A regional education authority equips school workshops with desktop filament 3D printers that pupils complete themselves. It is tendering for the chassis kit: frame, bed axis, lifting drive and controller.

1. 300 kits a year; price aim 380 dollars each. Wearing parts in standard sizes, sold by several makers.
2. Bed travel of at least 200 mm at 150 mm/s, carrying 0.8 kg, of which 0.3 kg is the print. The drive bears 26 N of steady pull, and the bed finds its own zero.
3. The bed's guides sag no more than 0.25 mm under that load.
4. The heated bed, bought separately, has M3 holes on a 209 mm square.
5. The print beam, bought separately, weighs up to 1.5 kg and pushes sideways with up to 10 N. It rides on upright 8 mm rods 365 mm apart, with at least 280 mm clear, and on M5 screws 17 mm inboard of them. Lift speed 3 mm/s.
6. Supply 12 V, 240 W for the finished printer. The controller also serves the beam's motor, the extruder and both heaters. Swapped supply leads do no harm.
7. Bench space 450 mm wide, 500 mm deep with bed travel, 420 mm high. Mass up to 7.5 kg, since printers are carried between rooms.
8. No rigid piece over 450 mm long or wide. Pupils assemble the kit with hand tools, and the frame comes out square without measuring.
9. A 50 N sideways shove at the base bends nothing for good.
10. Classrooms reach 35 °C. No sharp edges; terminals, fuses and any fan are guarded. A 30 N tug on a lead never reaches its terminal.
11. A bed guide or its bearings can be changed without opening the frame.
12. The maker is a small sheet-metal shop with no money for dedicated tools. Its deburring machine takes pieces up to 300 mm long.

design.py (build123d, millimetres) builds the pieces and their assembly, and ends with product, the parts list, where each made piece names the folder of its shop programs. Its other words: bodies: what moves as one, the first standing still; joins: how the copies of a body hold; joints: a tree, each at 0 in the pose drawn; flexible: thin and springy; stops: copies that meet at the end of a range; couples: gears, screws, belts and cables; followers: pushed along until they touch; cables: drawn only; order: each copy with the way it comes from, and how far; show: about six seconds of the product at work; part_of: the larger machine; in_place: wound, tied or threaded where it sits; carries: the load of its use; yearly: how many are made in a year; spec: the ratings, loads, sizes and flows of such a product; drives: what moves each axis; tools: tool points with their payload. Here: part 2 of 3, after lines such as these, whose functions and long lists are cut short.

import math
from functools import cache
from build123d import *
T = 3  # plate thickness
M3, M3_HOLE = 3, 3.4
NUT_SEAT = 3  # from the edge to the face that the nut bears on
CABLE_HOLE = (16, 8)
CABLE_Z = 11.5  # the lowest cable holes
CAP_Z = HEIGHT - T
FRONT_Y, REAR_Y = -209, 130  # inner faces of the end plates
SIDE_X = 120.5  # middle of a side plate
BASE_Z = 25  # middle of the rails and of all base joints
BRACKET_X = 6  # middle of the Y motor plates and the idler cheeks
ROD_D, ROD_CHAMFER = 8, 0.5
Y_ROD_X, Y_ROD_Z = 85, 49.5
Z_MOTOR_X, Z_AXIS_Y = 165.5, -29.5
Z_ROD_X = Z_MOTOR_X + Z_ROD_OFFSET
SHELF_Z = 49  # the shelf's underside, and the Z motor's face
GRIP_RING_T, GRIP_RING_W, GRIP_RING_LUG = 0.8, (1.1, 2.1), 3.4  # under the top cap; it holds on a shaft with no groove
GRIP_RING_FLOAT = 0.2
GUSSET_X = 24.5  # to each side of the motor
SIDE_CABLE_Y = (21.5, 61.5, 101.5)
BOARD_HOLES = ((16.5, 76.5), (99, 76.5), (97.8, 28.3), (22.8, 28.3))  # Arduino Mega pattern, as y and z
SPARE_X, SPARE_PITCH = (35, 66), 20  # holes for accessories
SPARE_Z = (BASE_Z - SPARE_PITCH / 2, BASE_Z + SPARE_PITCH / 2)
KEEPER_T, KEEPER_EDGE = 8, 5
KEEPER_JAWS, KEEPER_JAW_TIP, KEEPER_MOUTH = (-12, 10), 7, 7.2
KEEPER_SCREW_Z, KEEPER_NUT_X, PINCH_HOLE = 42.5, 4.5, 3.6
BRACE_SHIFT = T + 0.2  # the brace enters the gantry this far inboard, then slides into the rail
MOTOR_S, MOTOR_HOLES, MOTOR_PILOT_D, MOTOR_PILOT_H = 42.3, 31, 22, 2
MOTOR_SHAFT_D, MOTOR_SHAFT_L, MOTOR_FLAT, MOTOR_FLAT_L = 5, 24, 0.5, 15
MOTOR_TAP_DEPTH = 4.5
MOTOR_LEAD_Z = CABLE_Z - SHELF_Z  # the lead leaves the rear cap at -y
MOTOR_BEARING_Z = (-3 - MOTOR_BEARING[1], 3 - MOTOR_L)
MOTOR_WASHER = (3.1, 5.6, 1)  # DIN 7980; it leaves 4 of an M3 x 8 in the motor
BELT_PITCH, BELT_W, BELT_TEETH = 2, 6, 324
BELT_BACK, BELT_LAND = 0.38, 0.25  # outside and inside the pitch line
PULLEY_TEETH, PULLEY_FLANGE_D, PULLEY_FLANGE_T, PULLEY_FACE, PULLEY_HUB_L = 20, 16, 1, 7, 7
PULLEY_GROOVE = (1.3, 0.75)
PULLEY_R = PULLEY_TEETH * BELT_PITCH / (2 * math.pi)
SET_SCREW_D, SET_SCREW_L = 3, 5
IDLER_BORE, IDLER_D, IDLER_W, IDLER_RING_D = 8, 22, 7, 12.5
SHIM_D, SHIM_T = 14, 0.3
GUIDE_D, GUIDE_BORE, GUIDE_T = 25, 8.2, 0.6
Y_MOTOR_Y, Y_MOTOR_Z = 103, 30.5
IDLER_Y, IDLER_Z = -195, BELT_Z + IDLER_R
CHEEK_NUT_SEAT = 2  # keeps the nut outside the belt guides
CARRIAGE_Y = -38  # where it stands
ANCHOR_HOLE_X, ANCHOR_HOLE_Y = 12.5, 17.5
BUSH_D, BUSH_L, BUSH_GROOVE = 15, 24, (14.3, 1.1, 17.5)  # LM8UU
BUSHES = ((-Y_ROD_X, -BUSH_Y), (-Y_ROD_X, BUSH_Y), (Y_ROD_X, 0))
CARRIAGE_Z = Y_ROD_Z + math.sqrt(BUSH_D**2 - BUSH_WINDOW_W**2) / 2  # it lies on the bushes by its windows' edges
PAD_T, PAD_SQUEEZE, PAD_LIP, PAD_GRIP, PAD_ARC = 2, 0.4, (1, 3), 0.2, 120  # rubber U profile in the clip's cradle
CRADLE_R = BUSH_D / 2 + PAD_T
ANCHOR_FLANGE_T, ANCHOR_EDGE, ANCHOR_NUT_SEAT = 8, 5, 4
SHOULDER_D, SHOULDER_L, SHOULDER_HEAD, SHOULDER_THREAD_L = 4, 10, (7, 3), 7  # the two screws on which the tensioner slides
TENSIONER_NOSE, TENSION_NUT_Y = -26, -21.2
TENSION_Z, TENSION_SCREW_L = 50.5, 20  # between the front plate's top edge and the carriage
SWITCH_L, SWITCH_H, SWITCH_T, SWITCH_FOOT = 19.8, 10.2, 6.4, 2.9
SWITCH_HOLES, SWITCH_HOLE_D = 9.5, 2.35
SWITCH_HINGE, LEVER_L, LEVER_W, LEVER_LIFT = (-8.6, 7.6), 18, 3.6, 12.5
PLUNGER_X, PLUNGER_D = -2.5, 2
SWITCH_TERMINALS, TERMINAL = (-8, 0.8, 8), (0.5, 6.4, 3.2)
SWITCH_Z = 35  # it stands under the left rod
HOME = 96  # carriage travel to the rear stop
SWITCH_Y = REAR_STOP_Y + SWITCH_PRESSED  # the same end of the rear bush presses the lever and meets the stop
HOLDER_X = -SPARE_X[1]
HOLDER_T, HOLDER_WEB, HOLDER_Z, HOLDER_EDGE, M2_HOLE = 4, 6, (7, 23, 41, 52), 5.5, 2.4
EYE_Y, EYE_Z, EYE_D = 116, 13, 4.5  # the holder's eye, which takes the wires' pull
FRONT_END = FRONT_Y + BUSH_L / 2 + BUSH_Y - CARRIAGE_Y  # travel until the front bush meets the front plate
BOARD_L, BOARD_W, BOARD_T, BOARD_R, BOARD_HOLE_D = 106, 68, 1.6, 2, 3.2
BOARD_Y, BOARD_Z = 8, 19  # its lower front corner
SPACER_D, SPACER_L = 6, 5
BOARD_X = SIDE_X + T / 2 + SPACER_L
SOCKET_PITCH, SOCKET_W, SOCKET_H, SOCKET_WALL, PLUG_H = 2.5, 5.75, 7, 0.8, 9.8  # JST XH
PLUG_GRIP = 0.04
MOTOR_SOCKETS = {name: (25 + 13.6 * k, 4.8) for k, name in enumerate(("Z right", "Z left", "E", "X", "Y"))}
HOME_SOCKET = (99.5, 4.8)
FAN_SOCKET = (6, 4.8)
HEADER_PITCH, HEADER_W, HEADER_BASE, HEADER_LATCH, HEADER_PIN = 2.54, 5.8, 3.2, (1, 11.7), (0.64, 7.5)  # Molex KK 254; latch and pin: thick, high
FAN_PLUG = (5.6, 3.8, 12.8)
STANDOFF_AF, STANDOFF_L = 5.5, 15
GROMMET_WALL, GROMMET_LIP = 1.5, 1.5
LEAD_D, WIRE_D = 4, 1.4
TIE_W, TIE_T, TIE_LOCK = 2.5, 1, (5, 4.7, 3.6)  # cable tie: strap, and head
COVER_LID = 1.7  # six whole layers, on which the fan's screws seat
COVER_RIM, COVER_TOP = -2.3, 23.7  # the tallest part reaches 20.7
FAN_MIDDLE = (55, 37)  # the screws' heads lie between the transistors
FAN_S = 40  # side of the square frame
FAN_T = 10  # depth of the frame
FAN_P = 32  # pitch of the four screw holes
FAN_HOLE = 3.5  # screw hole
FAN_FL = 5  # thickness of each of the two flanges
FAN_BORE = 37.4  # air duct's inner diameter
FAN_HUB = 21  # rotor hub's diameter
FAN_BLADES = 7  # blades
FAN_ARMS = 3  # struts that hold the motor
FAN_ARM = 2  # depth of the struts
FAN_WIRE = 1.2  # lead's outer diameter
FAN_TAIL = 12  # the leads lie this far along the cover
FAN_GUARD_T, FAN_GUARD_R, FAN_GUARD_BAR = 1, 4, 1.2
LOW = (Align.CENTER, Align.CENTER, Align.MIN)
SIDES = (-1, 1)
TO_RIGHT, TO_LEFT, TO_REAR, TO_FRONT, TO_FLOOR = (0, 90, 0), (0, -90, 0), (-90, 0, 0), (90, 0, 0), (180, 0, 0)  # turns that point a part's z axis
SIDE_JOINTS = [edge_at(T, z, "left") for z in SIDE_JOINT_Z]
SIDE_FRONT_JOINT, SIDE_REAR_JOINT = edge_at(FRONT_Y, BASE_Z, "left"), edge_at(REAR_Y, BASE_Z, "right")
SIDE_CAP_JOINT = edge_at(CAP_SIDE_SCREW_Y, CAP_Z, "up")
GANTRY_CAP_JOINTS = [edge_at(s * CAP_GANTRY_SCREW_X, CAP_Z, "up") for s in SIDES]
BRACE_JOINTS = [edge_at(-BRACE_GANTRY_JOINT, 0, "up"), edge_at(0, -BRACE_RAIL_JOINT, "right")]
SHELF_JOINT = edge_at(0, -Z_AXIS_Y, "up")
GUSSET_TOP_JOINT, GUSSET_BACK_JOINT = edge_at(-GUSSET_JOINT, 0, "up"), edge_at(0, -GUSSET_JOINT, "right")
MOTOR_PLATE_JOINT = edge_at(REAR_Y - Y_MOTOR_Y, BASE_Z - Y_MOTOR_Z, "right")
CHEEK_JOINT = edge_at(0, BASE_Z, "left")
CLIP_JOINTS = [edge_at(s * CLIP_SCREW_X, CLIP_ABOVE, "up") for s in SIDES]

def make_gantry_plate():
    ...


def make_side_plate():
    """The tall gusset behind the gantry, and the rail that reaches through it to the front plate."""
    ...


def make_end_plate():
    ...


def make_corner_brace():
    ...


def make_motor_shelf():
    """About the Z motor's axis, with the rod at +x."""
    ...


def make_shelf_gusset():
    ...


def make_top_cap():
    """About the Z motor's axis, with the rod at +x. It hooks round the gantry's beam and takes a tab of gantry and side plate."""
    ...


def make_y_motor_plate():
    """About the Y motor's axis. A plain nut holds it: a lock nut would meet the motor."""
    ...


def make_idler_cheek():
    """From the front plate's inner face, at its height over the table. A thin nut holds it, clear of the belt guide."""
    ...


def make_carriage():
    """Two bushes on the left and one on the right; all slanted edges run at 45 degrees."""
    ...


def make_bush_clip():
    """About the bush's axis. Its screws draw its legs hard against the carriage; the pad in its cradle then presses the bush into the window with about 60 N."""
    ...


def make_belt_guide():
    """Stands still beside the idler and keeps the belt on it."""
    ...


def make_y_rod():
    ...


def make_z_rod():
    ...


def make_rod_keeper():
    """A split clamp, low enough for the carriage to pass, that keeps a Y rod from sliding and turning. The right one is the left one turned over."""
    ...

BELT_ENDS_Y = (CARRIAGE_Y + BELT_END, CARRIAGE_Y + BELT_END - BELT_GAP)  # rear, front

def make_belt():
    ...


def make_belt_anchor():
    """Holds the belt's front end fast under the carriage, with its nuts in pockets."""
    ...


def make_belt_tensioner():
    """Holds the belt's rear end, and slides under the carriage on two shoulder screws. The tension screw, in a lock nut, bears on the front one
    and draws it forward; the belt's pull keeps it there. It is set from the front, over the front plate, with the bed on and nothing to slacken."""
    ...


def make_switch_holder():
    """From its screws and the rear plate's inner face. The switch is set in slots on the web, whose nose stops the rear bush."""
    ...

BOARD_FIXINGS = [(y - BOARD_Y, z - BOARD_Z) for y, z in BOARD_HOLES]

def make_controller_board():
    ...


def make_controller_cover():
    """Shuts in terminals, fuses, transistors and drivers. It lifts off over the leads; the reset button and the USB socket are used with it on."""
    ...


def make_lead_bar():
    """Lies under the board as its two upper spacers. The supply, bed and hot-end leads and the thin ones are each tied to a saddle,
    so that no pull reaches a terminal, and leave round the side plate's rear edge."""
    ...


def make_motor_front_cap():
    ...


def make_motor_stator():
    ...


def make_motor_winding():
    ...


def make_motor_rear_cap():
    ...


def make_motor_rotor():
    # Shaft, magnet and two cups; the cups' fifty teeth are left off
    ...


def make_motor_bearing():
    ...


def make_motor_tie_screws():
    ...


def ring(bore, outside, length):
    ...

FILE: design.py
def make_pulley():
    """From the hub's end; its set screws lie along x and y."""
    tip_r, (groove_w, groove_depth) = PULLEY_R - BELT_LAND, PULLEY_GROOVE
    with BuildPart() as pulley:
        Cylinder(PULLEY_FLANGE_D / 2, PULLEY_HUB_L + PULLEY_FLANGE_T, align=LOW)
        with BuildSketch(Plane.XY.offset(PULLEY_HUB_L + PULLEY_FLANGE_T)):
            Circle(tip_r)
            with PolarLocations(tip_r, PULLEY_TEETH):
                RectangleRounded(2 * groove_depth, groove_w, 0.5, mode=Mode.SUBTRACT)
        extrude(amount=PULLEY_FACE)
        with Locations((0, 0, PULLEY_HUB_L + PULLEY_FLANGE_T + PULLEY_FACE)):
            Cylinder(PULLEY_FLANGE_D / 2, PULLEY_FLANGE_T, align=LOW)
        Hole(MOTOR_SHAFT_D / 2)
        with BuildSketch(Plane.YZ, Plane.XZ.rotated((0, 0, 180))):
            with Locations((0, PULLEY_HUB_L / 2)):
                Circle(SET_SCREW_D / 2)
        extrude(amount=PULLEY_FLANGE_D, mode=Mode.SUBTRACT)
    return pulley.part


def make_idler_inner_ring():
    return ring(IDLER_BORE, IDLER_RING_D, IDLER_W)


def make_idler_outer_ring():
    """With its balls and shields, which lie below the faces."""
    with BuildPart() as outer:
        add(ring(IDLER_RING_D + 0.1, IDLER_D, IDLER_W))
        with Locations((0, 0, 0), (0, 0, IDLER_W)):
            Cylinder(IDLER_D / 2 - 1.5, 0.6, mode=Mode.SUBTRACT)
    return outer.part


def make_idler_shim():
    return ring(IDLER_BORE + 0.1, SHIM_D, SHIM_T)


def make_grip_ring():
    """Sprung onto a Z rod, with its lugs at +y."""
    (narrow, wide), r = GRIP_RING_W, ROD_D / 2
    with BuildPart() as grip:
        with BuildSketch():
            with Locations((0, (narrow - wide) / 2)):
                Circle(r + (narrow + wide) / 2)
            RectangleRounded(2 * GRIP_RING_LUG, r + GRIP_RING_LUG, narrow, align=(Align.CENTER, Align.MIN))
            Circle(r - 0.02, mode=Mode.SUBTRACT)
            Rectangle(narrow, ROD_D, align=(Align.CENTER, Align.MIN), mode=Mode.SUBTRACT)
            with Locations(*[(s * wide, r + GRIP_RING_LUG / 2) for s in SIDES]):
                Circle(0.6, mode=Mode.SUBTRACT)  # for the pliers
        extrude(amount=GRIP_RING_T)
    return grip.part


def make_clip_pad():
    """As it lies in the clip's cradle, before the bush squeezes it."""
    (lip, depth), face = PAD_LIP, BUSH_D / 2
    with BuildPart() as pad:
        with BuildSketch(Plane.XZ.rotated((0, 0, -90 - PAD_ARC / 2))):
            with Locations((face, -lip)):
                Rectangle(PAD_T + depth, T + 2 * lip, align=Align.MIN)
            with Locations((CRADLE_R, PAD_GRIP / 2)):
                Rectangle(depth, T - PAD_GRIP, align=Align.MIN, mode=Mode.SUBTRACT)
        revolve(axis=Axis.Z, revolution_arc=PAD_ARC)
    return pad.part


def make_linear_bush():
    root, width, span = BUSH_GROOVE
    with BuildPart() as bush:
        Cylinder(BUSH_D / 2, BUSH_L)
        chamfer(bush.edges().filter_by(GeomType.CIRCLE), 0.3)
        with Locations(*[(0, 0, s * (span - width) / 2) for s in SIDES]):
            Cylinder(BUSH_D, width, mode=Mode.SUBTRACT)
            Cylinder(root / 2, width)
        with Locations(*[(0, 0, s * BUSH_L / 2) for s in SIDES]):
            Cylinder(BUSH_D / 2 - 1.4, 0.9, mode=Mode.SUBTRACT)  # the wipers lie inside the sleeve
        Hole(ROD_D / 2 + 0.02)
    return bush.part


# ---------------------------------------------------------------- bought: electric parts
def make_switch_case():
    """Lying on z = 0, about its two holes, with the lever at +y."""
    with BuildPart() as case:
        with BuildSketch():
            with Locations((0, -SWITCH_FOOT)):
                RectangleRounded(SWITCH_L, SWITCH_H, 0.4, align=(Align.CENTER, Align.MIN))
            with GridLocations(SWITCH_HOLES, 0, 2, 1):
                Circle(SWITCH_HOLE_D / 2, mode=Mode.SUBTRACT)
        extrude(amount=SWITCH_T)
        with Locations((*SWITCH_HINGE, SWITCH_T / 2)):
            Cylinder(0.65, LEVER_W + 0.2, mode=Mode.SUBTRACT)
        with Locations((PLUNGER_X, SWITCH_H - SWITCH_FOOT, SWITCH_T / 2)):
            Box(PLUNGER_D + 0.9, 5.6, PLUNGER_D + 0.1, mode=Mode.SUBTRACT)  # the plunger's guide
    return case.part


def make_switch_terminals():
    with BuildPart() as terminals:
        with Locations(*[(x, -SWITCH_FOOT, SWITCH_T / 2) for x in SWITCH_TERMINALS]):
            Box(*TERMINAL, align=(Align.CENTER, Align.MAX, Align.CENTER))
    return terminals.part


def make_switch_lever():
    with BuildPart() as lever:
        with Locations(Location((*SWITCH_HINGE, SWITCH_T / 2), (0, 0, LEVER_LIFT))):
            Cylinder(0.6, LEVER_W)
            Box(LEVER_L, 0.3, LEVER_W, align=(Align.MIN, Align.CENTER, Align.CENTER))
        over_plunger = SWITCH_HINGE[1] + (PLUNGER_X - SWITCH_HINGE[0]) * math.tan(math.radians(LEVER_LIFT))
        with Locations(Location((PLUNGER_X, over_plunger - 0.1, SWITCH_T / 2), (90, 0, 0))):
            Cylinder(PLUNGER_D / 2, 2.5, align=LOW)
    return lever.part


def plug_body(poles, play):
    """The section of a JST XH plug, with its two key ribs."""
    length, width = (poles + 1) * SOCKET_PITCH - 2 * SOCKET_WALL, SOCKET_W - 2 * SOCKET_WALL
    with BuildSketch() as section:
        Rectangle(length - play, width - play)
        with Locations(*[(s * (poles - 1) * SOCKET_PITCH / 2, 0) for s in SIDES]):
            Rectangle(1 - play, SOCKET_W / 2, align=(Align.CENTER, Align.MAX))
    return section.sketch


def socket(poles):
    with BuildPart() as shroud:
        Box((poles + 1) * SOCKET_PITCH, SOCKET_W, SOCKET_H, align=LOW)
        with BuildSketch(Plane.XY.offset(2)):
            add(plug_body(poles, 0))
        extrude(amount=SOCKET_H, mode=Mode.SUBTRACT)
    return shroud.part


def plug(poles):
    with BuildPart() as housing:
        with BuildSketch(Plane.XY.offset(2)):
            add(plug_body(poles, -PLUG_GRIP))
        extrude(amount=PLUG_H - 2)
        with Locations((0, 0, PLUG_H - 1)):
            Box((poles + 1) * SOCKET_PITCH, SOCKET_W - 2 * SOCKET_WALL, 1, align=LOW)  # the rim that fingers pull on
    return housing.part


def make_motor_socket():
    return socket(4)


def make_motor_plug():
    return plug(4)


def make_switch_socket():
    return socket(2)


def make_switch_plug():
    return plug(2)


def make_fan_header():
    """With its latch at -y."""
    (latch_t, latch_h), (pin, pin_h) = HEADER_LATCH, HEADER_PIN
    with BuildPart() as header:
        Box(2 * HEADER_PITCH, HEADER_W, HEADER_BASE, align=LOW)
        with Locations((0, (latch_t - HEADER_W) / 2)):
            Box(HEADER_PITCH, latch_t, latch_h, align=LOW)
        with GridLocations(HEADER_PITCH, 0, 2, 1):
            Box(pin, pin, HEADER_BASE + pin_h, align=LOW)
    return header.part


def make_fan_plug():
    """Two key ribs flank the header's latch."""
    (length, _, height), rib, (pin, pin_h) = FAN_PLUG, HEADER_LATCH[0], HEADER_PIN
    with BuildPart() as housing:
        Box(*FAN_PLUG, align=LOW)
        with GridLocations(length - rib, 0, 2, 1):
            Box(rib, HEADER_W / 2, height, align=(Align.CENTER, Align.MAX, Align.MIN))
        with GridLocations(HEADER_PITCH, 0, 2, 1):
            Box(pin - PLUG_GRIP, pin - PLUG_GRIP, pin_h + 1, align=LOW, mode=Mode.SUBTRACT)
    return housing.part


def make_fan_frame():
    with BuildPart() as frame:
        with BuildSketch(Plane.XY, Plane.XY.offset(FAN_T - FAN_FL)):
            RectangleRounded(FAN_S, FAN_S, (FAN_S - FAN_P) * 0.42)
        extrude(amount=FAN_FL)
        with Locations((0, 0, FAN_T / 2)):
            Cylinder(FAN_S / 2 - 0.2, FAN_T)
            Cylinder(FAN_BORE / 2, FAN_T, mode=Mode.SUBTRACT)
        with Locations((0, 0, FAN_ARM / 2)):
            Cylinder(FAN_HUB / 2, FAN_ARM)  # motor's base, with the circuit board inside
        reach = (FAN_BORE + 1 - FAN_HUB) / 2 + 1
        for k in range(FAN_ARMS):
            with Locations(Location((0, 0, 0), (0, 0, 360 / FAN_ARMS * k - 90)) * Location((FAN_HUB / 2 - 1 + reach / 2, 0, FAN_ARM / 2))):
                Box(reach, 2 * FAN_WIRE + 1.4, FAN_ARM)
        with Locations(*[(x, y, FAN_T / 2) for x in (-FAN_P / 2, FAN_P / 2) for y in (-FAN_P / 2, FAN_P / 2)]):
            Cylinder(FAN_HOLE / 2, FAN_T, mode=Mode.SUBTRACT)
        with Locations((0, -FAN_HUB / 2 + 1 - FAN_S / 2, FAN_WIRE / 2)):
            Box(2 * FAN_WIRE + 0.1, FAN_S, FAN_WIRE + 0.1, mode=Mode.SUBTRACT)  # the leads' channel, out through the flange
    return frame.part


def make_fan_rotor():
    low, high = FAN_ARM + 0.4, FAN_T - 0.5
    tall, tip = high - low - 0.8, FAN_BORE / 2 - 0.012 * FAN_S - 0.1
    with BuildPart() as blade:
        for r, lean in ((FAN_HUB / 2 - 0.6, 48), (tip + 2, 28)):
            c, s = math.cos(math.radians(lean)), math.sin(math.radians(lean))
            half = tall / s / 2 * 0.94
            with BuildSketch(Plane((r, 0, (low + high) / 2), (0, c, s), (1, 0, 0))):
                with BuildLine():
                    ThreePointArc((-half, 0), (0, half * 0.14 + 0.5 + FAN_S / 150), (half, 0))
                    ThreePointArc((half, 0), (0, half * 0.14), (-half, 0))
                make_face()
        loft()
        with Locations((0, 0, (low + high) / 2)):
            Cylinder(tip, high - low, mode=Mode.INTERSECT)
    with BuildPart() as rotor:
        with Locations((0, 0, (low + high) / 2)):
            Cylinder(FAN_HUB / 2, high - low)
        fillet(rotor.edges().group_by(Axis.Z)[-1], FAN_HUB * 0.04)
        for k in range(FAN_BLADES):
            add(blade.part.rotate(Axis.Z, 360 / FAN_BLADES * k))
    return rotor.part


def make_fan_leads():
    start, end = -FAN_HUB / 2 + 0.9, -FAN_S / 2 - FAN_TAIL
    with BuildPart() as leads:
        with Locations(*[Location((x, (start + end) / 2, FAN_WIRE / 2), (90, 0, 0)) for x in (-FAN_WIRE / 2, FAN_WIRE / 2)]):
            Cylinder(FAN_WIRE / 2 - 0.02, start - end)
    return leads.part


def make_fan_guard():
    """A disc over the hub and a ring over the blades, on four spokes."""
    middle = (FAN_BORE + FAN_HUB) / 4
    with BuildPart() as guard:
        with BuildSketch():
            RectangleRounded(FAN_S, FAN_S, FAN_GUARD_R)
            Circle(FAN_BORE / 2, mode=Mode.SUBTRACT)
            Circle(middle + FAN_GUARD_BAR / 2)
            Circle(middle - FAN_GUARD_BAR / 2, mode=Mode.SUBTRACT)
            Circle(FAN_HUB / 2)
            for angle in (45, -45):
                Rectangle(FAN_BORE, FAN_GUARD_BAR, rotation=angle)
            with GridLocations(FAN_P, FAN_P, 2, 2):
                Circle(FAN_HOLE / 2, mode=Mode.SUBTRACT)
        extrude(amount=FAN_GUARD_T)
    return guard.part


def make_grommet():
    length, width = CABLE_HOLE
    with BuildPart() as grommet:
        with BuildSketch(Plane.XY.offset(-GROMMET_LIP), Plane.XY.offset(T)):
            SlotOverall(length + 2 * GROMMET_LIP, width + 2 * GROMMET_LIP)
        extrude(amount=GROMMET_LIP)
        with BuildSketch():
            SlotOverall(length, width)
        extrude(amount=T)
        with BuildSketch():
            SlotOverall(length - 2 * GROMMET_WALL, width - 2 * GROMMET_WALL)
        extrude(amount=T + GROMMET_LIP, both=True, mode=Mode.SUBTRACT)
    return grommet.part


def make_cable_tie():
    """Drawn tight round a lead along y, with its head below and its tail cut flush."""
    r, (head_l, _, head_h) = LEAD_D / 2, TIE_LOCK
    with BuildPart() as tie:
        with Locations((-r - TIE_T / 2, 0, -r - head_h / 2)):
            Box(*TIE_LOCK)
            fillet(tie.edges().filter_by(Axis.Z), head_l / 5)
            fillet(tie.faces().sort_by(Axis.Z)[0].edges(), TIE_T / 3)
            Box(2 * TIE_T, TIE_W + 0.6, head_h, mode=Mode.SUBTRACT)
            Box(TIE_T, TIE_W, head_h)
        with BuildSketch(Plane.XZ):
            for radius, mode in ((r + TIE_T, Mode.ADD), (r, Mode.SUBTRACT)):
                Circle(radius, mode=mode)
                Rectangle(radius, radius, align=Align.MAX, mode=mode)
        extrude(amount=TIE_W / 2, both=True)
    return tie.part


def make_board_spacer():
    return ring(BOARD_HOLE_D, SPACER_D, SPACER_L)


def make_cover_standoff():
    with BuildPart() as standoff:
        Cylinder(0.59 * STANDOFF_AF, STANDOFF_L, align=LOW)
        chamfer(standoff.edges().filter_by(GeomType.CIRCLE), 0.08 * STANDOFF_AF)  # turned ends, which cut the hexagon's corners
        with BuildSketch():
            RegularPolygon(STANDOFF_AF / 2, 6, major_radius=False, rotation=30)
        extrude(amount=STANDOFF_L, mode=Mode.INTERSECT)
        Hole(M3 / 2)
    return standoff.part


# ---------------------------------------------------------------- bought: screws and nuts
BUTTON_HEADS = {3: (5.7, 1.65, 2), 8: (14, 4.4, 5)}  # ISO 7380: across, high, key
NUTS = {2: (4, 1.6), 3: (5.5, 2.4), 8: (13, 6.8)}  # across flats, high
NYLON_COLLARS = {2: 0.6, 3: 1.6, 8: 2.4}  # ISO 10511
CAP_HEADS = {2: (3.8, 1.5), 3: (5.5, 2.5)}  # ISO 4762: across, key
THIN_NUT_H = 1.5  # ISO 4035 M3
SWITCH_WASHER = (2.2, 5, 0.3)  # ISO 7089 M2: bore, across, thick


def button_screw(d, length):
    across, high, key = BUTTON_HEADS[d]
    with BuildPart() as screw:
        with BuildSketch(Plane.XZ):
            with BuildLine():
                Polyline((0.65 * key, high), (0, high), (0, -length), (d / 2, -length), (d / 2, 0), (across / 2, 0), (across / 2, 0.15 * high))
                RadiusArc((across / 2, 0.15 * high), (0.65 * key, high), -0.6 * across)
            make_face()
        revolve(axis=Axis.Z)
        with BuildSketch(Plane.XY.offset(high)):
            RegularPolygon(key / 2, 6, major_radius=False)
        extrude(amount=-0.65 * high, mode=Mode.SUBTRACT)
    return screw.part


def nut(d, locking=False, thin=False):
    flats, high = NUTS[d][0], THIN_NUT_H if thin else NUTS[d][1]
    with BuildPart() as body:
        with BuildSketch():
            RegularPolygon(flats / 2, 6, major_radius=False)
        extrude(amount=high)
        if locking:
            Cylinder(0.47 * flats, high + NYLON_COLLARS[d], align=LOW)
        Hole(d / 2)
    return body.part


def cap_screw(d, length):
    across, key = CAP_HEADS[d]
    with BuildPart() as screw:
        Cylinder(across / 2, d, align=LOW)
        Cylinder(d / 2, length, align=(Align.CENTER, Align.CENTER, Align.MAX))
        with BuildSketch(Plane.XY.offset(d)):
            RegularPolygon(key / 2, 6, major_radius=False)
        extrude(amount=-0.55 * d, mode=Mode.SUBTRACT)
    return screw.part


def make_shoulder_screw():
    """The shoulder's end seats on z = 0, and the thread points down."""
    across, high = SHOULDER_HEAD
    with BuildPart() as screw:
        Cylinder(M3 / 2, SHOULDER_THREAD_L, align=(Align.CENTER, Align.CENTER, Align.MAX))
        Cylinder(SHOULDER_D / 2, SHOULDER_L, align=LOW)
        with Locations((0, 0, SHOULDER_L)):
            Cylinder(across / 2, high, align=LOW)
        with BuildSketch(Plane.XY.offset(SHOULDER_L + high)):
            RegularPolygon(1, 6, major_radius=False)
        extrude(amount=-high / 2, mode=Mode.SUBTRACT)
    return screw.part


def make_set_screw():
    """ISO 4026 M3."""
    with BuildPart() as screw:
        Cylinder(SET_SCREW_D / 2, SET_SCREW_L, align=(Align.CENTER, Align.CENTER, Align.MAX))
        with BuildSketch():
            RegularPolygon(0.75, 6, major_radius=False)
        extrude(amount=-1.5, mode=Mode.SUBTRACT)
    return screw.part


# ---------------------------------------------------------------- where everything stands
def lengthwise(x, y=0, z=0):
    """A plate that stands along y, with its middle at x."""
    return Location(Plane((x - T / 2, y, z), (0, 1, 0), (1, 0, 0)))


def crosswise(y, x=0, z=0):
    """A plate that stands along x, with its front face at y."""
    return Location((x, y + T, z), (90, 0, 0))


def level(side, x, y, z):
    """A plate that lies with its underside at z; on the left it is turned over."""
    return Location((x, y, z)) if side > 0 else Location((-x, y, z + T), (0, 180, 0))


def screw_in(joint):
    return joint * Location((0, T, T / 2), (-90, 0, 0))


def nut_in(joint, seat=NUT_SEAT):
    return joint * Location((0, -seat, T / 2), (90, 0, 90))


GANTRY_AT = crosswise(0)
SIDES_AT = [lengthwise(s * SIDE_X) for s in SIDES]
ENDS_AT = [crosswise(FRONT_Y - T), crosswise(REAR_Y)]
BRACES_AT = [level(s, SIDE_X - T / 2, 0, BASE_Z - T / 2) for s in SIDES]
SHELVES_AT = [level(s, Z_MOTOR_X, Z_AXIS_Y, SHELF_Z) for s in SIDES]
GUSSETS_AT = [lengthwise(s * Z_MOTOR_X + g * GUSSET_X, 0, SHELF_Z) for s in SIDES for g in SIDES]
CAPS_AT = [level(s, Z_MOTOR_X, Z_AXIS_Y, CAP_Z) for s in SIDES]
MOTOR_PLATES_AT = [lengthwise(s * BRACKET_X, Y_MOTOR_Y, Y_MOTOR_Z) for s in SIDES]
CHEEKS_AT = [lengthwise(s * BRACKET_X, FRONT_Y) for s in SIDES]
CLIPS_AT = [crosswise(CARRIAGE_Y + y - T / 2, x, Y_ROD_Z) for x, y in BUSHES]
KEEPERS_AT = [Location((-Y_ROD_X, REAR_Y + T + KEEPER_T, 0), TO_FRONT), Location((Y_ROD_X, REAR_Y + T, 0), (90, 180, 0))]

FRAME_JOINTS = {
    "sides": [at * joint for at in SIDES_AT for joint in SIDE_JOINTS],
    "braces": [at * joint for at in BRACES_AT for joint in BRACE_JOINTS],
    "left gussets": [at * GUSSET_TOP_JOINT for at in GUSSETS_AT[:2]],
    "right gussets": [at * GUSSET_TOP_JOINT for at in GUSSETS_AT[2:]],
    "left shelf": [SHELVES_AT[0] * SHELF_JOINT, *[at * GUSSET_BACK_JOINT for at in GUSSETS_AT[:2]]],
    "right shelf": [SHELVES_AT[1] * SHELF_JOINT, *[at * GUSSET_BACK_JOINT for at in GUSSETS_AT[2:]]],
    "caps": [*[GANTRY_AT * joint for joint in GANTRY_CAP_JOINTS], *[at * SIDE_CAP_JOINT for at in SIDES_AT]],
    "rear plate": [at * SIDE_REAR_JOINT for at in SIDES_AT],
    "front plate": [at * SIDE_FRONT_JOINT for at in SIDES_AT],
}
ALL_JOINTS = [joint for joints in FRAME_JOINTS.values() for joint in joints]
BRACKET_JOINTS = [*[at * MOTOR_PLATE_JOINT for at in MOTOR_PLATES_AT], *[at * CHEEK_JOINT for at in CHEEKS_AT]]

Y_MOTOR_X = BRACKET_X + T / 2
MOTORS_AT = [*[Location((s * Z_MOTOR_X, Z_AXIS_Y, SHELF_Z), (0, 0, 180)) for s in SIDES],  # Z left, Z right, Y
             Location(Plane((Y_MOTOR_X, Y_MOTOR_Y, Y_MOTOR_Z), (0, 0, 1), (-1, 0, 0)))]
ROTORS_AT = [*[at * Rot(0, 0, 225) for at in MOTORS_AT[:2]], MOTORS_AT[2]]
PULLEY_AT = MOTORS_AT[2] * Location((0, 0, Y_MOTOR_X + PULLEY_FACE / 2 + PULLEY_FLANGE_T + PULLEY_HUB_L), (180, 0, 0))
SET_SCREWS_AT = [PULLEY_AT * Location((MOTOR_SHAFT_D / 2 - MOTOR_FLAT + SET_SCREW_L, 0, PULLEY_HUB_L / 2), (0, 90, 0)),
                 PULLEY_AT * Location((0, MOTOR_SHAFT_D / 2 + SET_SCREW_L, PULLEY_HUB_L / 2), (-90, 0, 0))]
SWITCH_AT = Location(Plane((-Y_ROD_X - SWITCH_T / 2, SWITCH_Y, SWITCH_Z), (0, 0, 1), (1, 0, 0)))
BOARD_AT = Location(Plane((BOARD_X, BOARD_Y, BOARD_Z), (0, 1, 0), (1, 0, 0)))
MOTOR_PLUGS_AT = [BOARD_AT * Pos(*MOTOR_SOCKETS[name], BOARD_T) for name in ("Z left", "Z right", "Y")]
SWITCH_PLUG_AT = BOARD_AT * Pos(*HOME_SOCKET, BOARD_T)
FAN_HEADER_AT = BOARD_AT * Pos(*FAN_SOCKET, BOARD_T)
FAN_AT = BOARD_AT * Location((*FAN_MIDDLE, COVER_TOP), (0, 0, -90))
FAN_FIXINGS_AT = [FAN_AT * hole for hole in GridLocations(FAN_P, FAN_P, 2, 2)]
GROMMETS_AT = [*[GANTRY_AT * Pos(s * Z_MOTOR_X, CABLE_Z) for s in SIDES], SIDES_AT[0] * Pos(SIDE_CABLE_Y[0], CABLE_Z),
               *[SIDES_AT[1] * Pos(y, CABLE_Z) for y in SIDE_CABLE_Y]]
CARRIAGE_TOP = CARRIAGE_Z + T
TENSIONER_AT, ANCHOR_AT = Location((0, BELT_ENDS_Y[0], 0)), Location((0, BELT_ENDS_Y[1], 0), (0, 0, 180))
JAW_SCREWS_Y = (CARRIAGE_Y, CARRIAGE_Y + ANCHOR_HOLE_Y)
HOLDER_SCREWS_AT = [Location((HOLDER_X, REAR_Y + T + behind, z), TO_REAR) for behind, z in zip((0, KEEPER_T), SPARE_Z)]  # the upper one holds the left keeper too
MOTOR_SCREWS_AT = [at * Pos(0, 0, T) * hole for at in MOTORS_AT for hole in GridLocations(MOTOR_HOLES, MOTOR_HOLES, 2, 2)]
SWITCH_NUTS_AT = [SWITCH_AT * Pos(s * SWITCH_HOLES / 2, 0, SWITCH_T + HOLDER_WEB) for s in SIDES]
TIE_OFFSET = T / 2 + GROMMET_LIP + TIE_LOCK[1] / 2
TIES_AT = [*[Location((SIDE_X + s * TIE_OFFSET, y, CABLE_Z), (0, 0, 90)) for y in SIDE_CABLE_Y for s in SIDES],
           Location((Z_MOTOR_X, T / 2 - TIE_OFFSET, CABLE_Z)), Location((-Y_ROD_X + (SWITCH_T - TIE_LOCK[1]) / 2, EYE_Y, EYE_Z), (0, 0, 90))]

if __name__ == "__main__":
    side_plate, end_plate, brace, shelf, gusset, cap = make_side_plate(), make_end_plate(), make_corner_brace(), make_motor_shelf(), make_shelf_gusset(), make_top_cap()
    motor_plate, cheek, clip, y_rod, z_rod, bush = make_y_motor_plate(), make_idler_cheek(), make_bush_clip(), make_y_rod(), make_z_rod(), make_linear_bush()
    front_cap, stator, winding, rear_cap = make_motor_front_cap(), make_motor_stator(), make_motor_winding(), make_motor_rear_cap()
    rotor, motor_bearing, tie_screws = make_motor_rotor(), make_motor_bearing(), make_motor_tie_screws()
    shim, grommet, spacer, motor_socket, motor_plug = make_idler_shim(), make_grommet(), make_board_spacer(), make_motor_socket(), make_motor_plug()
    keeper, grip_ring, guide, pad, standoff, tie = make_rod_keeper(), make_grip_ring(), make_belt_guide(), make_clip_pad(), make_cover_standoff(), make_cable_tie()
    m3x8, m3x12, m3x16, m3x20 = (button_screw(3, length) for length in (8, 12, 16, 20))
    switch_screw, set_screw, shoulder_screw = cap_screw(2, 16), make_set_screw(), make_shoulder_screw()
    lock_nut, plain_nut, thin_nut, switch_nut = nut(3, locking=True), nut(3), nut(3, thin=True), nut(2, locking=True)
    motor_washer, switch_washer = ring(*MOTOR_WASHER), ring(*SWITCH_WASHER)  # the spring washer's split is left off

    assembly = Compound(children=[
        GANTRY_AT * make_gantry_plate(),  # Gantry plate-1
        *[at * side_plate for at in SIDES_AT],  # Side plate
        *[at * end_plate for at in ENDS_AT],  # End plate
        *[at * brace for at in BRACES_AT],  # Corner brace
        *[at * shelf for at in SHELVES_AT],  # Motor shelf
        *[at * gusset for at in GUSSETS_AT],  # Shelf gusset
        *[at * cap for at in CAPS_AT],  # Top cap
        *[at * motor_plate for at in MOTOR_PLATES_AT],  # Y motor plate
        *[at * cheek for at in CHEEKS_AT],  # Idler cheek
        *[screw_in(joint) * m3x12 for joint in ALL_JOINTS],  # Frame screw
        *[nut_in(joint) * lock_nut for joint in ALL_JOINTS],  # Frame nut
        *[screw_in(joint) * m3x12 for joint in BRACKET_JOINTS],  # Bracket screw
        *[nut_in(at * MOTOR_PLATE_JOINT) * plain_nut for at in MOTOR_PLATES_AT],  # Bracket nut
        *[nut_in(at * CHEEK_JOINT, CHEEK_NUT_SEAT) * thin_nut for at in CHEEKS_AT],  # Cheek nut
        *[Location((s * Y_ROD_X, FRONT_Y - T, Y_ROD_Z), TO_REAR) * y_rod for s in SIDES],  # Y rod
        *[Location((s * Z_ROD_X, Z_AXIS_Y, SHELF_Z)) * z_rod for s in SIDES],  # Z rod
        *[Location((s * Z_ROD_X, Z_AXIS_Y, CAP_Z - GRIP_RING_FLOAT - GRIP_RING_T)) * grip_ring for s in SIDES],  # Grip ring
        *[at * keeper for at in KEEPERS_AT],  # Rod keeper
        *[at * Location((KEEPER_JAWS[0], KEEPER_SCREW_Z, KEEPER_T / 2), TO_LEFT) * m3x20 for at in KEEPERS_AT],  # Pinch screw
        *[at * Location((KEEPER_NUT_X, KEEPER_SCREW_Z, KEEPER_T / 2), TO_RIGHT) * plain_nut for at in KEEPERS_AT],  # Pinch nut
        Location((SPARE_X[1], REAR_Y + T + KEEPER_T, SPARE_Z[1]), TO_REAR) * m3x16,  # Keeper screw-1
        Location((SPARE_X[1], REAR_Y, SPARE_Z[1]), TO_FRONT) * lock_nut,  # Keeper nut-1

        *[at * front_cap for at in MOTORS_AT],  # Motor front cap
        *[at * stator for at in MOTORS_AT],  # Motor stator
        *[at * winding for at in MOTORS_AT],  # Motor winding
        *[at * rear_cap for at in MOTORS_AT],  # Motor rear cap
        *[at * tie_screws for at in MOTORS_AT],  # Motor tie screws
        *[at * Pos(0, 0, z) * motor_bearing for at in MOTORS_AT for z in MOTOR_BEARING_Z],  # Motor bearing
        *[at * rotor for at in ROTORS_AT],  # Motor rotor
        *[at * motor_washer for at in MOTOR_SCREWS_AT],  # Motor washer

        *[at * Pos(0, 0, MOTOR_WASHER[2]) * m3x8 for at in MOTOR_SCREWS_AT],  # Motor screw

        PULLEY_AT * make_pulley(),  # Pulley-1
        *[at * set_screw for at in SET_SCREWS_AT],  # Set screw
        Location((-IDLER_W / 2, IDLER_Y, IDLER_Z), TO_RIGHT) * make_idler_inner_ring(),  # Idler inner ring-1
        Location((-IDLER_W / 2, IDLER_Y, IDLER_Z), TO_RIGHT) * make_idler_outer_ring(),  # Idler outer ring-1
        *[Location((x, IDLER_Y, IDLER_Z), TO_RIGHT) * shim for x in (-IDLER_W / 2 - SHIM_T, IDLER_W / 2)],  # Idler shim
        *[Location((x, IDLER_Y, IDLER_Z), TO_RIGHT) * guide for x in (-IDLER_W / 2 - SHIM_T - GUIDE_T, IDLER_W / 2 + SHIM_T)],  # Belt guide
        Location((-Y_MOTOR_X, IDLER_Y, IDLER_Z), TO_LEFT) * button_screw(8, 25),  # Idler screw-1
        Location((Y_MOTOR_X, IDLER_Y, IDLER_Z), TO_RIGHT) * nut(8, locking=True),  # Idler nut-1
        Location() * make_belt(),  # Belt-1

        Location((0, CARRIAGE_Y, CARRIAGE_Z)) * make_carriage(),  # Carriage-1
        *[Location((x, CARRIAGE_Y + y, Y_ROD_Z), TO_REAR) * bush for x, y in BUSHES],  # Linear bush
        *[at * clip for at in CLIPS_AT],  # Bush clip
        *[at * Pos(0, PAD_SQUEEZE) * pad for at in CLIPS_AT],  # Clip pad
        *[screw_in(at * joint) * m3x12 for at in CLIPS_AT for joint in CLIP_JOINTS],  # Clip screw
        *[nut_in(at * joint) * lock_nut for at in CLIPS_AT for joint in CLIP_JOINTS],  # Clip nut
        ANCHOR_AT * make_belt_anchor(),  # Belt anchor-1
        *[Location((ANCHOR_HOLE_X, y, CARRIAGE_TOP)) * m3x12 for y in JAW_SCREWS_Y],  # Anchor screw
        *[Location((ANCHOR_HOLE_X, y, CARRIAGE_Z - ANCHOR_NUT_SEAT), (180, 0, 90)) * lock_nut for y in JAW_SCREWS_Y],  # Anchor nut
        TENSIONER_AT * make_belt_tensioner(),  # Belt tensioner-1
        *[Location((-ANCHOR_HOLE_X, y, CARRIAGE_Z), TO_FLOOR) * shoulder_screw for y in JAW_SCREWS_Y],  # Shoulder screw
        *[Location((-ANCHOR_HOLE_X, y, CARRIAGE_TOP)) * lock_nut for y in JAW_SCREWS_Y],  # Shoulder nut
        Location((-ANCHOR_HOLE_X, CARRIAGE_Y - SHOULDER_D / 2 - TENSION_SCREW_L, TENSION_Z), TO_FRONT) * cap_screw(3, TENSION_SCREW_L),  # Tension screw-1
        TENSIONER_AT * Location((-ANCHOR_HOLE_X, TENSION_NUT_Y, TENSION_Z), (-90, 0, 90)) * lock_nut,  # Tension nut-1

        Location((HOLDER_X, REAR_Y, 0)) * make_switch_holder(),  # Switch holder-1
        HOLDER_SCREWS_AT[0] * m3x12,  # Holder screw-1
        HOLDER_SCREWS_AT[1] * m3x20,  # Long holder screw-1
        *[Location((HOLDER_X, REAR_Y - HOLDER_T, z), TO_FRONT) * Rot(0, 0, 90) * lock_nut for z in SPARE_Z],  # Holder nut
        SWITCH_AT * make_switch_case(),  # Switch case-1
        SWITCH_AT * make_switch_terminals(),  # Switch terminals-1
        SWITCH_AT * make_switch_lever(),  # Switch lever-1
        *[SWITCH_AT * Location((s * SWITCH_HOLES / 2, 0, 0), TO_FLOOR) * switch_screw for s in SIDES],  # Switch screw
        *[at * switch_washer for at in SWITCH_NUTS_AT],  # Switch washer
        *[at * Pos(0, 0, SWITCH_WASHER[2]) * switch_nut for at in SWITCH_NUTS_AT],  # Switch nut

        BOARD_AT * make_controller_board(),  # Controller board-1
        *[Location((BOARD_X - SPACER_L, y, z), TO_RIGHT) * spacer for y, z in BOARD_HOLES[2:]],  # Board spacer
        BOARD_AT * make_lead_bar(),  # Lead bar-1
        *[Location((SIDE_X - T / 2, y, z), TO_LEFT) * m3x16 for y, z in BOARD_HOLES],  # Board screw
        *[BOARD_AT * Pos(x, y, BOARD_T) * standoff for x, y in BOARD_FIXINGS],  # Cover standoff
        BOARD_AT * make_controller_cover(),  # Controller cover-1
        *[BOARD_AT * Pos(x, y, COVER_TOP) * m3x12 for x, y in BOARD_FIXINGS],  # Cover screw
        *[at * motor_socket for at in MOTOR_PLUGS_AT],  # Motor socket
        *[at * motor_plug for at in MOTOR_PLUGS_AT],  # Motor plug
        SWITCH_PLUG_AT * make_switch_socket(),  # Switch socket-1
        SWITCH_PLUG_AT * make_switch_plug(),  # Switch plug-1
        FAN_AT * make_fan_frame(),  # Fan frame-1
        FAN_AT * make_fan_rotor(),  # Fan rotor-1
        FAN_AT * make_fan_leads(),  # Fan leads-1
        FAN_AT * Pos(0, 0, FAN_T) * make_fan_guard(),  # Fan guard-1
        *[at * Location((0, 0, -COVER_LID), TO_FLOOR) * m3x20 for at in FAN_FIXINGS_AT],  # Fan screw
        *[at * Pos(0, 0, FAN_T + FAN_GUARD_T) * lock_nut for at in FAN_FIXINGS_AT],  # Fan nut
        FAN_HEADER_AT * make_fan_header(),  # Fan header-1
        FAN_HEADER_AT * Pos(0, 0, HEADER_BASE) * make_fan_plug(),  # Fan plug-1
        *[at * grommet for at in GROMMETS_AT],  # Grommet
        *[at * tie for at in TIES_AT],  # Cable tie
    ])


# ---------------------------------------------------------------- the product
def copies(name, *numbers):
    return [f"{name}-{n}" for n in numbers]


def put(names, way, travel=20):
    return {"put": [names] if isinstance(names, str) else names, "from": list(way), "travel": travel}


def fasten(step):
    """The nuts of these frame joints go in from the plate's side, then their screws."""
    steps = []
    for joint in FRAME_JOINTS[step]:
        n = next(k for k, other in enumerate(ALL_JOINTS, 1) if other is joint)
        steps.append(put(f"Frame nut-{n}", along(joint.z_axis), 8))
        steps.append(put(f"Frame screw-{n}", along(joint.y_axis), 14))
    return steps


def along(axis):
    return [round(v) for v in axis.direction]


def motor(n):
    parts = ("front cap", "stator", "winding", "rear cap", "tie screws", "rotor")
    return [f"Motor {part}-{n}" for part in parts] + copies("Motor bearing", 2 * n - 1, 2 * n)


def motor_screws(n, way):
    return [put(copies(name, *range(4 * n - 3, 4 * n + 1)), way) for name in ("Motor washer", "Motor screw")]


def z_drive(n, side):
    """Shelf, gussets and motor are built aside, then screwed to the gantry."""
    return [{"group": f"{side} Z drive", "steps": [
                {"put": [f"Motor shelf-{n}"]}, put(copies("Shelf gusset", 2 * n - 1, 2 * n), DOWN), *fasten(f"{side} gussets"),
                put(motor(n), DOWN, 75), *motor_screws(n, UP)]},
            put(f"@{side} Z drive", FRONT, 60), *fasten(f"{side} shelf")]


def clip_on(n, shift):
    """A clip with its pad and nuts comes up from below, clear of brace and sill, and slides along the rod to its bush."""
    return [{"group": f"clip {n}", "steps": [{"put": [f"Bush clip-{n}"]}, put(f"Clip pad-{n}", UP), put(copies("Clip nut", 2 * n - 1, 2 * n), FRONT, 8)]},
            {"put": [f"@clip {n}"], "path": [[0, 0, -2], [0, shift, 0], [0, 0, -50]]}, put(copies("Clip screw", 2 * n - 1, 2 * n), UP)]


def bush_on(n, rod):
    """The rod stands in the front plate's ear, 100 short of home, while the bush is threaded onto its rear end."""
    return {"put": [f"Linear bush-{n}"], "path": [[0, REAR_Y - 70 - CARRIAGE_Y - BUSHES[n - 1][1], 0], [0, 0, 40]], "aside": {f"Y rod-{rod}": [0, -100, 0]}}


def ring_on(n):
    """The rod stands in the top cap, 40 short of home, while the ring is threaded onto its lower end."""
    return {"put": [f"Grip ring-{n}"], "path": [[0, 0, SHELF_Z + 35 - CAP_Z], [0, -40, 0]], "aside": {f"Z rod-{n}": [0, 0, 40]}}


def on_frame(*points):
    return [["frame", list(at), list(way)] for at, way in points]


def lead(d, finish, *points):
    return {"d": d, "finish": finish, "through": on_frame(*points)}


def turn_up(start, end):
    """A half circle outside the board, from the height of a cable hole (y, z) back into a plug."""
    x, y, z = end
    reach = math.dist(start, (y, z)) / 2
    return ((x, *start), RIGHT), ((x + reach, (start[0] + y) / 2, (start[1] + z) / 2), (0, y - start[0], z - start[1])), (end, LEFT)


def switch_wire(side, finish):
    """From the side of an outer terminal through the holder's eye, under the Y motor and out through the rearmost grommet."""
    start = (SWITCH_AT * Pos(SWITCH_TERMINALS[1 + side], 1.5 - SWITCH_FOOT - TERMINAL[1], (SWITCH_T - TERMINAL[2]) / 2)).position
    eye_y, y = (middle - side * SOCKET_PITCH / 2 for middle in (EYE_Y, SIDE_CABLE_Y[2]))
    drop = (start.Z - EYE_Z) / 2
    return lead(WIRE_D, finish, (start, LEFT), ((start.X - drop, (start.Y + eye_y) / 2, EYE_Z + drop), DOWN), ((start.X, eye_y, EYE_Z), RIGHT), ((HOLDER_X, eye_y, EYE_Z), RIGHT),
                ((-20, y, 5), RIGHT), ((60, y, 5), RIGHT),
                ((SIDE_X - 12, y, CABLE_Z), RIGHT), ((SIDE_X + T, y, CABLE_Z), RIGHT), *turn_up((y, CABLE_Z), plug_top(SWITCH_PLUG_AT, -side * SOCKET_PITCH / 2)))


def fan_wire(side, finish):
    """From the fan forward over the cover and down into its plug, which lies open below the skirt."""
    start = (FAN_AT * Pos(side * FAN_WIRE / 2, -FAN_S / 2 - FAN_TAIL, FAN_WIRE / 2)).position
    end = (FAN_HEADER_AT * Pos(side * HEADER_PITCH / 2, 0, HEADER_BASE + FAN_PLUG[2])).position
    x = start.X + FAN_WIRE / 2
    return lead(FAN_WIRE, finish, (start, FRONT), ((x, end.Y, start.Z - (start.Y - end.Y)), DOWN), ((x, end.Y, end.Z + x - end.X), DOWN), (end, LEFT))


RIGHT, LEFT, REAR, FRONT, UP, DOWN = (1, 0, 0), (-1, 0, 0), (0, 1, 0), (0, -1, 0), (0, 0, 1), (0, 0, -1)
BLUE, LIGHT_BLUE = "#4d64ca paint", "#5585ea paint"
STEPPER = "NEMA 17 stepper motor, 42 x 43, D shaft 5, 1.7 A, 0.42 N m"
HOME_SWITCH = "KW11 lever limit switch, 20 x 10, lever 18, 5 A 250 V, solder tags"
FAN = "axial fan 40 x 40 x 10, 12 V, 11 m3/h"
HOLDING_TORQUE, BELT_PULL = 0.3, 26  # N m at the drivers' 1.2 A rms; N that the belt bears in steady work
MM_PER_DEGREE = PULLEY_TEETH * BELT_PITCH / 360
cut_plate = lambda folder, finish=BLUE: {"folder": folder, "material": "mild steel S235", "finish": finish}
printed = lambda folder, finish="#4d64ca plastic": {"folder": folder, "material": "PETG", "finish": finish}
fastener = lambda size: {"bought": size, "finish": "blackened steel"}
tapped = lambda start, end: {"male": False, "d": 3, "pitch": 0.5, "from": list(start), "to": list(end)}
motor_holes = [(s * MOTOR_HOLES / 2, t * MOTOR_HOLES / 2) for s in SIDES for t in SIDES]
plug_top = lambda at, shift=0: tuple((at * Pos(shift, 0, PLUG_H)).position)
lead_out = lambda n: tuple((MOTORS_AT[n] * Pos(0, -MOTOR_S / 2, MOTOR_LEAD_Z)).position)

product = {
    "name": "3D printer chassis",
    "yearly": 300,
    "pieces": {
        "Gantry plate": cut_plate("gantry_plate"),
        "Side plate": cut_plate("side_plate"),
        "End plate": cut_plate("end_plate"),
        "Corner brace": cut_plate("corner_brace"),
        "Motor shelf": cut_plate("motor_shelf"),
        "Shelf gusset": cut_plate("shelf_gusset"),
        "Top cap": cut_plate("top_cap"),
        "Y motor plate": cut_plate("y_motor_plate"),
        "Idler cheek": cut_plate("idler_cheek"),
        "Carriage": cut_plate("carriage", LIGHT_BLUE),
        "Bush clip": cut_plate("bush_clip"),
        "Y rod": {"folder": "y_rod", "material": "hardened shaft steel", "finish": "chrome"},
        "Z rod": {"folder": "z_rod", "material": "hardened shaft steel", "finish": "chrome"},
        "Belt guide": {"folder": "belt_guide", "material": "stainless steel 304", "finish": "stainless steel"},
        "Belt anchor": printed("belt_anchor"),
        "Belt tensioner": printed("belt_tensioner"),
        "Rod keeper": printed("rod_keeper"),
        "Switch holder": printed("switch_holder"),
        "Lead bar": printed("lead_bar", "light grey plastic"),
        "Controller cover": printed("controller_cover", "light grey plastic"),
        "Controller board": {"folder": "controller_board", "material": "FR4", "finish": "green plastic"},
        "Motor front cap": {"bought": STEPPER, "material": "die-cast aluminium", "finish": "aluminium", "grams": 37,
                            "threads": [tapped((x, y, 0), (x, y, -MOTOR_TAP_DEPTH)) for x, y in motor_holes]},
        "Motor stator": {"bought": STEPPER, "material": "laminated steel", "finish": "#626262 paint", "grams": 135},
        "Motor winding": {"bought": STEPPER, "material": "copper", "finish": "copper", "grams": 30},
        "Motor rear cap": {"bought": STEPPER, "material": "die-cast aluminium", "finish": "aluminium", "grams": 35},
        "Motor tie screws": {"bought": STEPPER, "material": "steel", "finish": "zinc steel", "grams": 8},
        "Motor bearing": {"bought": STEPPER, "material": "bearing steel", "finish": "ground steel", "grams": 5},
        "Motor rotor": {"bought": STEPPER, "material": "stainless steel 303", "finish": "ground steel", "grams": 65},
        "Pulley": {"bought": "timing pulley GT2, 20 teeth, 6 mm belt, bore 5", "material": "aluminium 6061", "finish": "aluminium", "grams": 6,
                   "threads": [tapped((MOTOR_SHAFT_D / 2 * x, MOTOR_SHAFT_D / 2 * y, PULLEY_HUB_L / 2), (PULLEY_FLANGE_D / 2 * x, PULLEY_FLANGE_D / 2 * y, PULLEY_HUB_L / 2))
                               for x, y in ((1, 0), (0, 1))]},
        "Belt": {"bought": f"timing belt GT2, 6 wide, open, {BELT_TEETH * BELT_PITCH} long", "material": "rubber", "finish": "black rubber", "grams": 5, "flexible": True},
        "Idler inner ring": {"bought": "BEARING 608"},
        "Idler outer ring": {"bought": "BEARING 608"},
        "Idler shim": {"bought": "shim ring 8 x 14 x 0.3, steel, DIN 988", "material": "steel", "finish": "steel", "grams": 0.24},
        "Grip ring": {"bought": "self-locking retaining clip (grip ring) for a plain 8 mm shaft, 0.8 thick", "material": "spring steel", "finish": "blackened steel", "grams": 0.4},
        "Clip pad": {"bought": "rubber U edge profile for 3 mm sheet, 5 x 5, back 2, EPDM 70 Shore A, 20 long", "material": "rubber EPDM", "finish": "black rubber", "grams": 0.4},
        "Linear bush": {"bought": "LM8UU linear ball bearing, 8 x 15 x 24", "material": "bearing steel", "finish": "ground steel", "grams": 16},
        "Switch case": {"bought": HOME_SWITCH, "material": "pbt", "finish": "black plastic", "grams": 1.3},
        "Switch terminals": {"bought": HOME_SWITCH, "material": "brass", "finish": "silver-plated", "grams": 0.3},
        "Switch lever": {"bought": HOME_SWITCH, "material": "stainless steel 301", "finish": "stainless steel", "grams": 0.15},
        "Motor socket": {"bought": "JST XH board socket, 4 poles, 3 A", "material": "PA6", "finish": "white plastic", "grams": 0.5},
        "Motor plug": {"bought": "JST XH plug, 4 poles, 3 A", "material": "PA6", "finish": "white plastic", "grams": 0.5},
        "Switch socket": {"bought": "JST XH board socket, 2 poles, 3 A", "material": "PA6", "finish": "white plastic", "grams": 0.3},
        "Switch plug": {"bought": "JST XH plug, 2 poles, 3 A", "material": "PA6", "finish": "white plastic", "grams": 0.3},
        "Fan frame": {"bought": FAN, "material": "pbt, glass-filled", "finish": "black plastic", "grams": 9.9},
        "Fan rotor": {"bought": FAN, "material": "pbt, glass-filled, on a steel ring magnet", "finish": "dark grey plastic", "grams": 6.8},
        "Fan leads": {"bought": FAN, "material": "copper wire in pvc", "finish": "red and black plastic", "grams": 0.17},
        "Fan guard": {"bought": "finger guard for a 40 mm fan, stamped steel, holes on 32", "material": "steel", "finish": "zinc steel", "grams": 7.4},
        "Fan header": {"bought": "Molex KK 254 board header, 2 poles, 4 A", "material": "PA6", "finish": "white plastic", "grams": 0.3},
        "Fan plug": {"bought": "Molex KK 254 plug, 2 poles, 4 A", "material": "PA6", "finish": "white plastic", "grams": 0.3},
        "Grommet": {"bought": "oval rubber grommet for a 16 x 8 hole, 3 mm panel", "material": "rubber", "finish": "black rubber", "grams": 0.6},
        "Cable tie": {"bought": "cable tie 2.5 x 100, nylon, 80 N", "material": "pa66", "finish": "black plastic", "grams": 0.3, "flexible": True},
        "Board spacer": {"bought": "round spacer M3 x 5, bore 3.2, outside 6, nylon", "material": "PA6", "finish": "white plastic", "grams": 0.1},
        "Cover standoff": {"bought": "hexagon standoff M3 x 15, female-female, 5.5 across flats, brass", "material": "brass", "finish": "brass", "grams": 2.6,
                           "threads": [tapped((0, 0, z), (0, 0, STANDOFF_L / 2)) for z in (0, STANDOFF_L)]},
        "Shoulder screw": {"bought": "shoulder screw 4 x 10, M3, 12.9", "material": "alloy steel 12.9", "finish": "blackened steel", "grams": 2.1,
                           "threads": [{**tapped((0, 0, -1.5), (0, 0, -SHOULDER_THREAD_L)), "male": True}]},
        **{f"{use} screw": fastener("ISO7380 M3x12") for use in ("Frame", "Bracket", "Clip", "Anchor", "Holder", "Cover")},
        **{f"{use} nut": fastener("ISO10511 M3") for use in ("Frame", "Clip", "Anchor", "Shoulder", "Tension", "Holder", "Keeper", "Fan")},
        "Bracket nut": fastener("ISO4032 M3"),  # set with thread glue
        "Cheek nut": fastener("ISO4035 M3"),  # set with thread glue
        "Pinch nut": fastener("ISO4032 M3"),
        "Pinch screw": fastener("ISO7380 M3x20"),
        "Long holder screw": fastener("ISO7380 M3x20"),
        "Fan screw": fastener("ISO7380 M3x20"),
        "Keeper screw": fastener("ISO7380 M3x16"),
        "Board screw": fastener("ISO7380 M3x16"),
        "Motor screw": fastener("ISO7380 M3x8"),
        "Motor washer": {"bought": "spring lock washer M3, DIN 7980, square section, 3.1 x 5.6 x 1", "material": "spring steel", "finish": "blackened steel", "grams": 0.13},
        "Tension screw": fastener(f"ISO4762 M3x{TENSION_SCREW_L}"),
        "Set screw": fastener(f"ISO4026 M3x{SET_SCREW_L}"),  # set with thread glue
        "Idler screw": fastener("ISO7380 M8x25"),
        "Idler nut": fastener("ISO7040 M8"),
        "Switch screw": fastener("ISO4762 M2x16"),
        "Switch washer": fastener("ISO7089 M2"),
        "Switch nut": fastener("ISO10511 M2"),
    },
    "bodies": {
        "frame": ["Gantry plate-1"],
        "bed": ["Carriage-1", "Belt anchor-1", "Belt tensioner-1", "Tension screw-1", "Tension nut-1",
                *[name for use in ("Anchor", "Shoulder") for part in ("screw", "nut") for name in copies(f"{use} {part}", 1, 2)],
                *copies("Linear bush", 1, 2, 3), *copies("Bush clip", 1, 2, 3), *copies("Clip pad", 1, 2, 3), *copies("Clip screw", *range(1, 7)), *copies("Clip nut", *range(1, 7))],
        "left Z rotor": ["Motor rotor-1"],
        "right Z rotor": ["Motor rotor-2"],
        "Y rotor": ["Motor rotor-3", "Pulley-1", *copies("Set screw", 1, 2)],
        "idler": ["Idler outer ring-1"],
        "lever": ["Switch lever-1"],
        "fan rotor": ["Fan rotor-1"],
    },
    "joins": [
        *[[f"Rod keeper-{n}", f"Y rod-{n}", "clamp"] for n in (1, 2)],
        *[[f"Grip ring-{n}", f"Z rod-{n}", "clamp"] for n in (1, 2)],
        *[[f"Clip pad-{n}", f"Bush clip-{n}", "clamp"] for n in (1, 2, 3)],
        *[[name, "Controller board-1", "solder"] for name in (*copies("Motor socket", 1, 2, 3), "Switch socket-1", "Fan header-1")],
        *[[f"Motor plug-{n}", f"Motor socket-{n}", "press"] for n in (1, 2, 3)],
        ["Switch plug-1", "Switch socket-1", "press"],
        ["Fan plug-1", "Fan header-1", "press"],
    ],
    "joints": [
        {"name": "Y", "type": "slide", "on": "frame", "moves": "bed", "at": [-Y_ROD_X, CARRIAGE_Y, Y_ROD_Z], "axis": REAR, "range": [FRONT_END, HOME]},
        {"name": "Y motor", "type": "hinge", "on": "frame", "moves": "Y rotor", "at": [0, Y_MOTOR_Y, Y_MOTOR_Z], "axis": RIGHT},
        {"name": "Y idler", "type": "hinge", "on": "frame", "moves": "idler", "at": [0, IDLER_Y, IDLER_Z], "axis": RIGHT},
        {"name": "Z left", "type": "hinge", "on": "frame", "moves": "left Z rotor", "at": [-Z_MOTOR_X, Z_AXIS_Y, SHELF_Z], "axis": UP},
        {"name": "Z right", "type": "hinge", "on": "frame", "moves": "right Z rotor", "at": [Z_MOTOR_X, Z_AXIS_Y, SHELF_Z], "axis": UP},
        {"name": "home switch", "type": "hinge", "on": "frame", "moves": "lever", "at": list((SWITCH_AT * Pos(*SWITCH_HINGE, SWITCH_T / 2)).position), "axis": LEFT, "range": [0, 10.5]},
        {"name": "fan", "type": "hinge", "on": "frame", "moves": "fan rotor", "at": list(FAN_AT.position), "axis": RIGHT},
    ],
    "stops": [
        {"joint": "Y", "at": FRONT_END, "between": ["Linear bush-1", "End plate-1"]},
        {"joint": "Y", "at": HOME, "between": ["Linear bush-2", "Switch holder-1"]},
    ],
    "couples": [
        *[{"follows": "Y motor", "drive": "Y", "ratio": 1 / MM_PER_DEGREE, "between": ["Pulley-1", name], "belt": "Belt-1"} for name in ("Belt tensioner-1", "Belt anchor-1")],
        {"follows": "Y idler", "drive": "Y motor", "between": ["Idler outer ring-1", "Pulley-1"], "belt": "Belt-1"},
    ],
    "followers": [{"joint": "home switch", "between": ["Switch lever-1", "Linear bush-2"], "toward": -1}],
    "drives": [
        {"joint": "Y", "by": ["Motor stator-3", "Motor rotor-3"], "rated": BELT_PULL, "peak": round(1000 * HOLDING_TORQUE / PULLEY_R), "speed": 150, "brake": False},
        {"joint": "Z left", "by": ["Motor stator-1", "Motor rotor-1"], "rated": HOLDING_TORQUE / 2, "peak": HOLDING_TORQUE, "speed": 1350, "brake": False},
        {"joint": "Z right", "by": ["Motor stator-2", "Motor rotor-2"], "rated": HOLDING_TORQUE / 2, "peak": HOLDING_TORQUE, "speed": 1350, "brake": False},
    ],
    "tools": [{"on": "Carriage-1", "at": [0, CARRIAGE_Y, CARRIAGE_TOP], "payload_kg": 0.8}],
    "carries": [{"on": ["Carriage-1"], "newtons": 8}],
    # Rails: 12 V, 20 A from the builder's supply to terminal J1; Q4 in its return blocks a reversed supply. Fuse F1 (7.5 A) feeds the drivers, the hot end's output,
    # the 5 V, 0.2 A logic regulator and, through F3 (0.5 A, self-resetting), the sockets of the head's two fans; fuse F2 (15 A) feeds the bed's output.
    # The drivers' fan, 12 V, 0.08 A, runs whenever the board has power: F1, then F4 (0.5 A, self-resetting), header J19 and the last two wires.
    # The reset button SW1, which stands out of the cover, stops the controller; resistors then switch all drivers and heaters off.
    # Both Z motors, in series at 1.2 A: driver A1, sockets Z left and Z right, first and second lead. Y motor, 1.2 A: driver A4, socket Y, third lead.
    # USB socket J6: both data lines pass the TVS array U4 on their way to the serial chip.
    # Home switch, normally closed: input Y stop, the first two thin wires. There are no brakes or encoders.
    "cables": [
        lead(LEAD_D, "black rubber", (lead_out(0), REAR), ((-Z_MOTOR_X, T + 3, CABLE_Z), REAR), ((-Z_MOTOR_X + 15.5, SIDE_CABLE_Y[0], CABLE_Z), RIGHT),
             *[((x, SIDE_CABLE_Y[0], CABLE_Z), RIGHT) for x in (-SIDE_X, SIDE_X - 12, SIDE_X + T)], *turn_up((SIDE_CABLE_Y[0], CABLE_Z), plug_top(MOTOR_PLUGS_AT[0]))),
        lead(LEAD_D, "black rubber", (lead_out(1), REAR), ((Z_MOTOR_X, T + 3, CABLE_Z), REAR), (plug_top(MOTOR_PLUGS_AT[1]), LEFT)),
        lead(LEAD_D, "black rubber", (lead_out(2), FRONT), ((lead_out(2)[0] + 22, SIDE_CABLE_Y[1], 22), (1, 0, -0.4)), ((SIDE_X - 12, SIDE_CABLE_Y[1], CABLE_Z), RIGHT),
             ((SIDE_X + T, SIDE_CABLE_Y[1], CABLE_Z), RIGHT), *turn_up((SIDE_CABLE_Y[1], CABLE_Z), plug_top(MOTOR_PLUGS_AT[2]))),
        switch_wire(-1, "black plastic"),
        switch_wire(1, "red plastic"),
        fan_wire(-1, "red plastic"),
        fan_wire(1, "black plastic"),
    ],
    "order": [
        {"put": ["Gantry plate-1"]},
        put(copies("Side plate", 1, 2), REAR, 230), *fasten("sides"),
        *[{"put": [f"Corner brace-{n}"], "path": [[-s * BRACE_SHIFT, 0, 0], [0, -10, 0], [0, 0, 40], [0, -130, 0]]} for n, s in enumerate(SIDES, 1)], *fasten("braces"),
        put(copies("Grommet", 1, 2), REAR), put("Grommet-3", LEFT), put(copies("Grommet", 4, 5, 6), RIGHT),
        *z_drive(1, "left"), *z_drive(2, "right"),
        put(copies("Top cap", 1, 2), UP), *fasten("caps"), put(copies("Z rod", 1, 2), UP, 330), ring_on(1), ring_on(2),
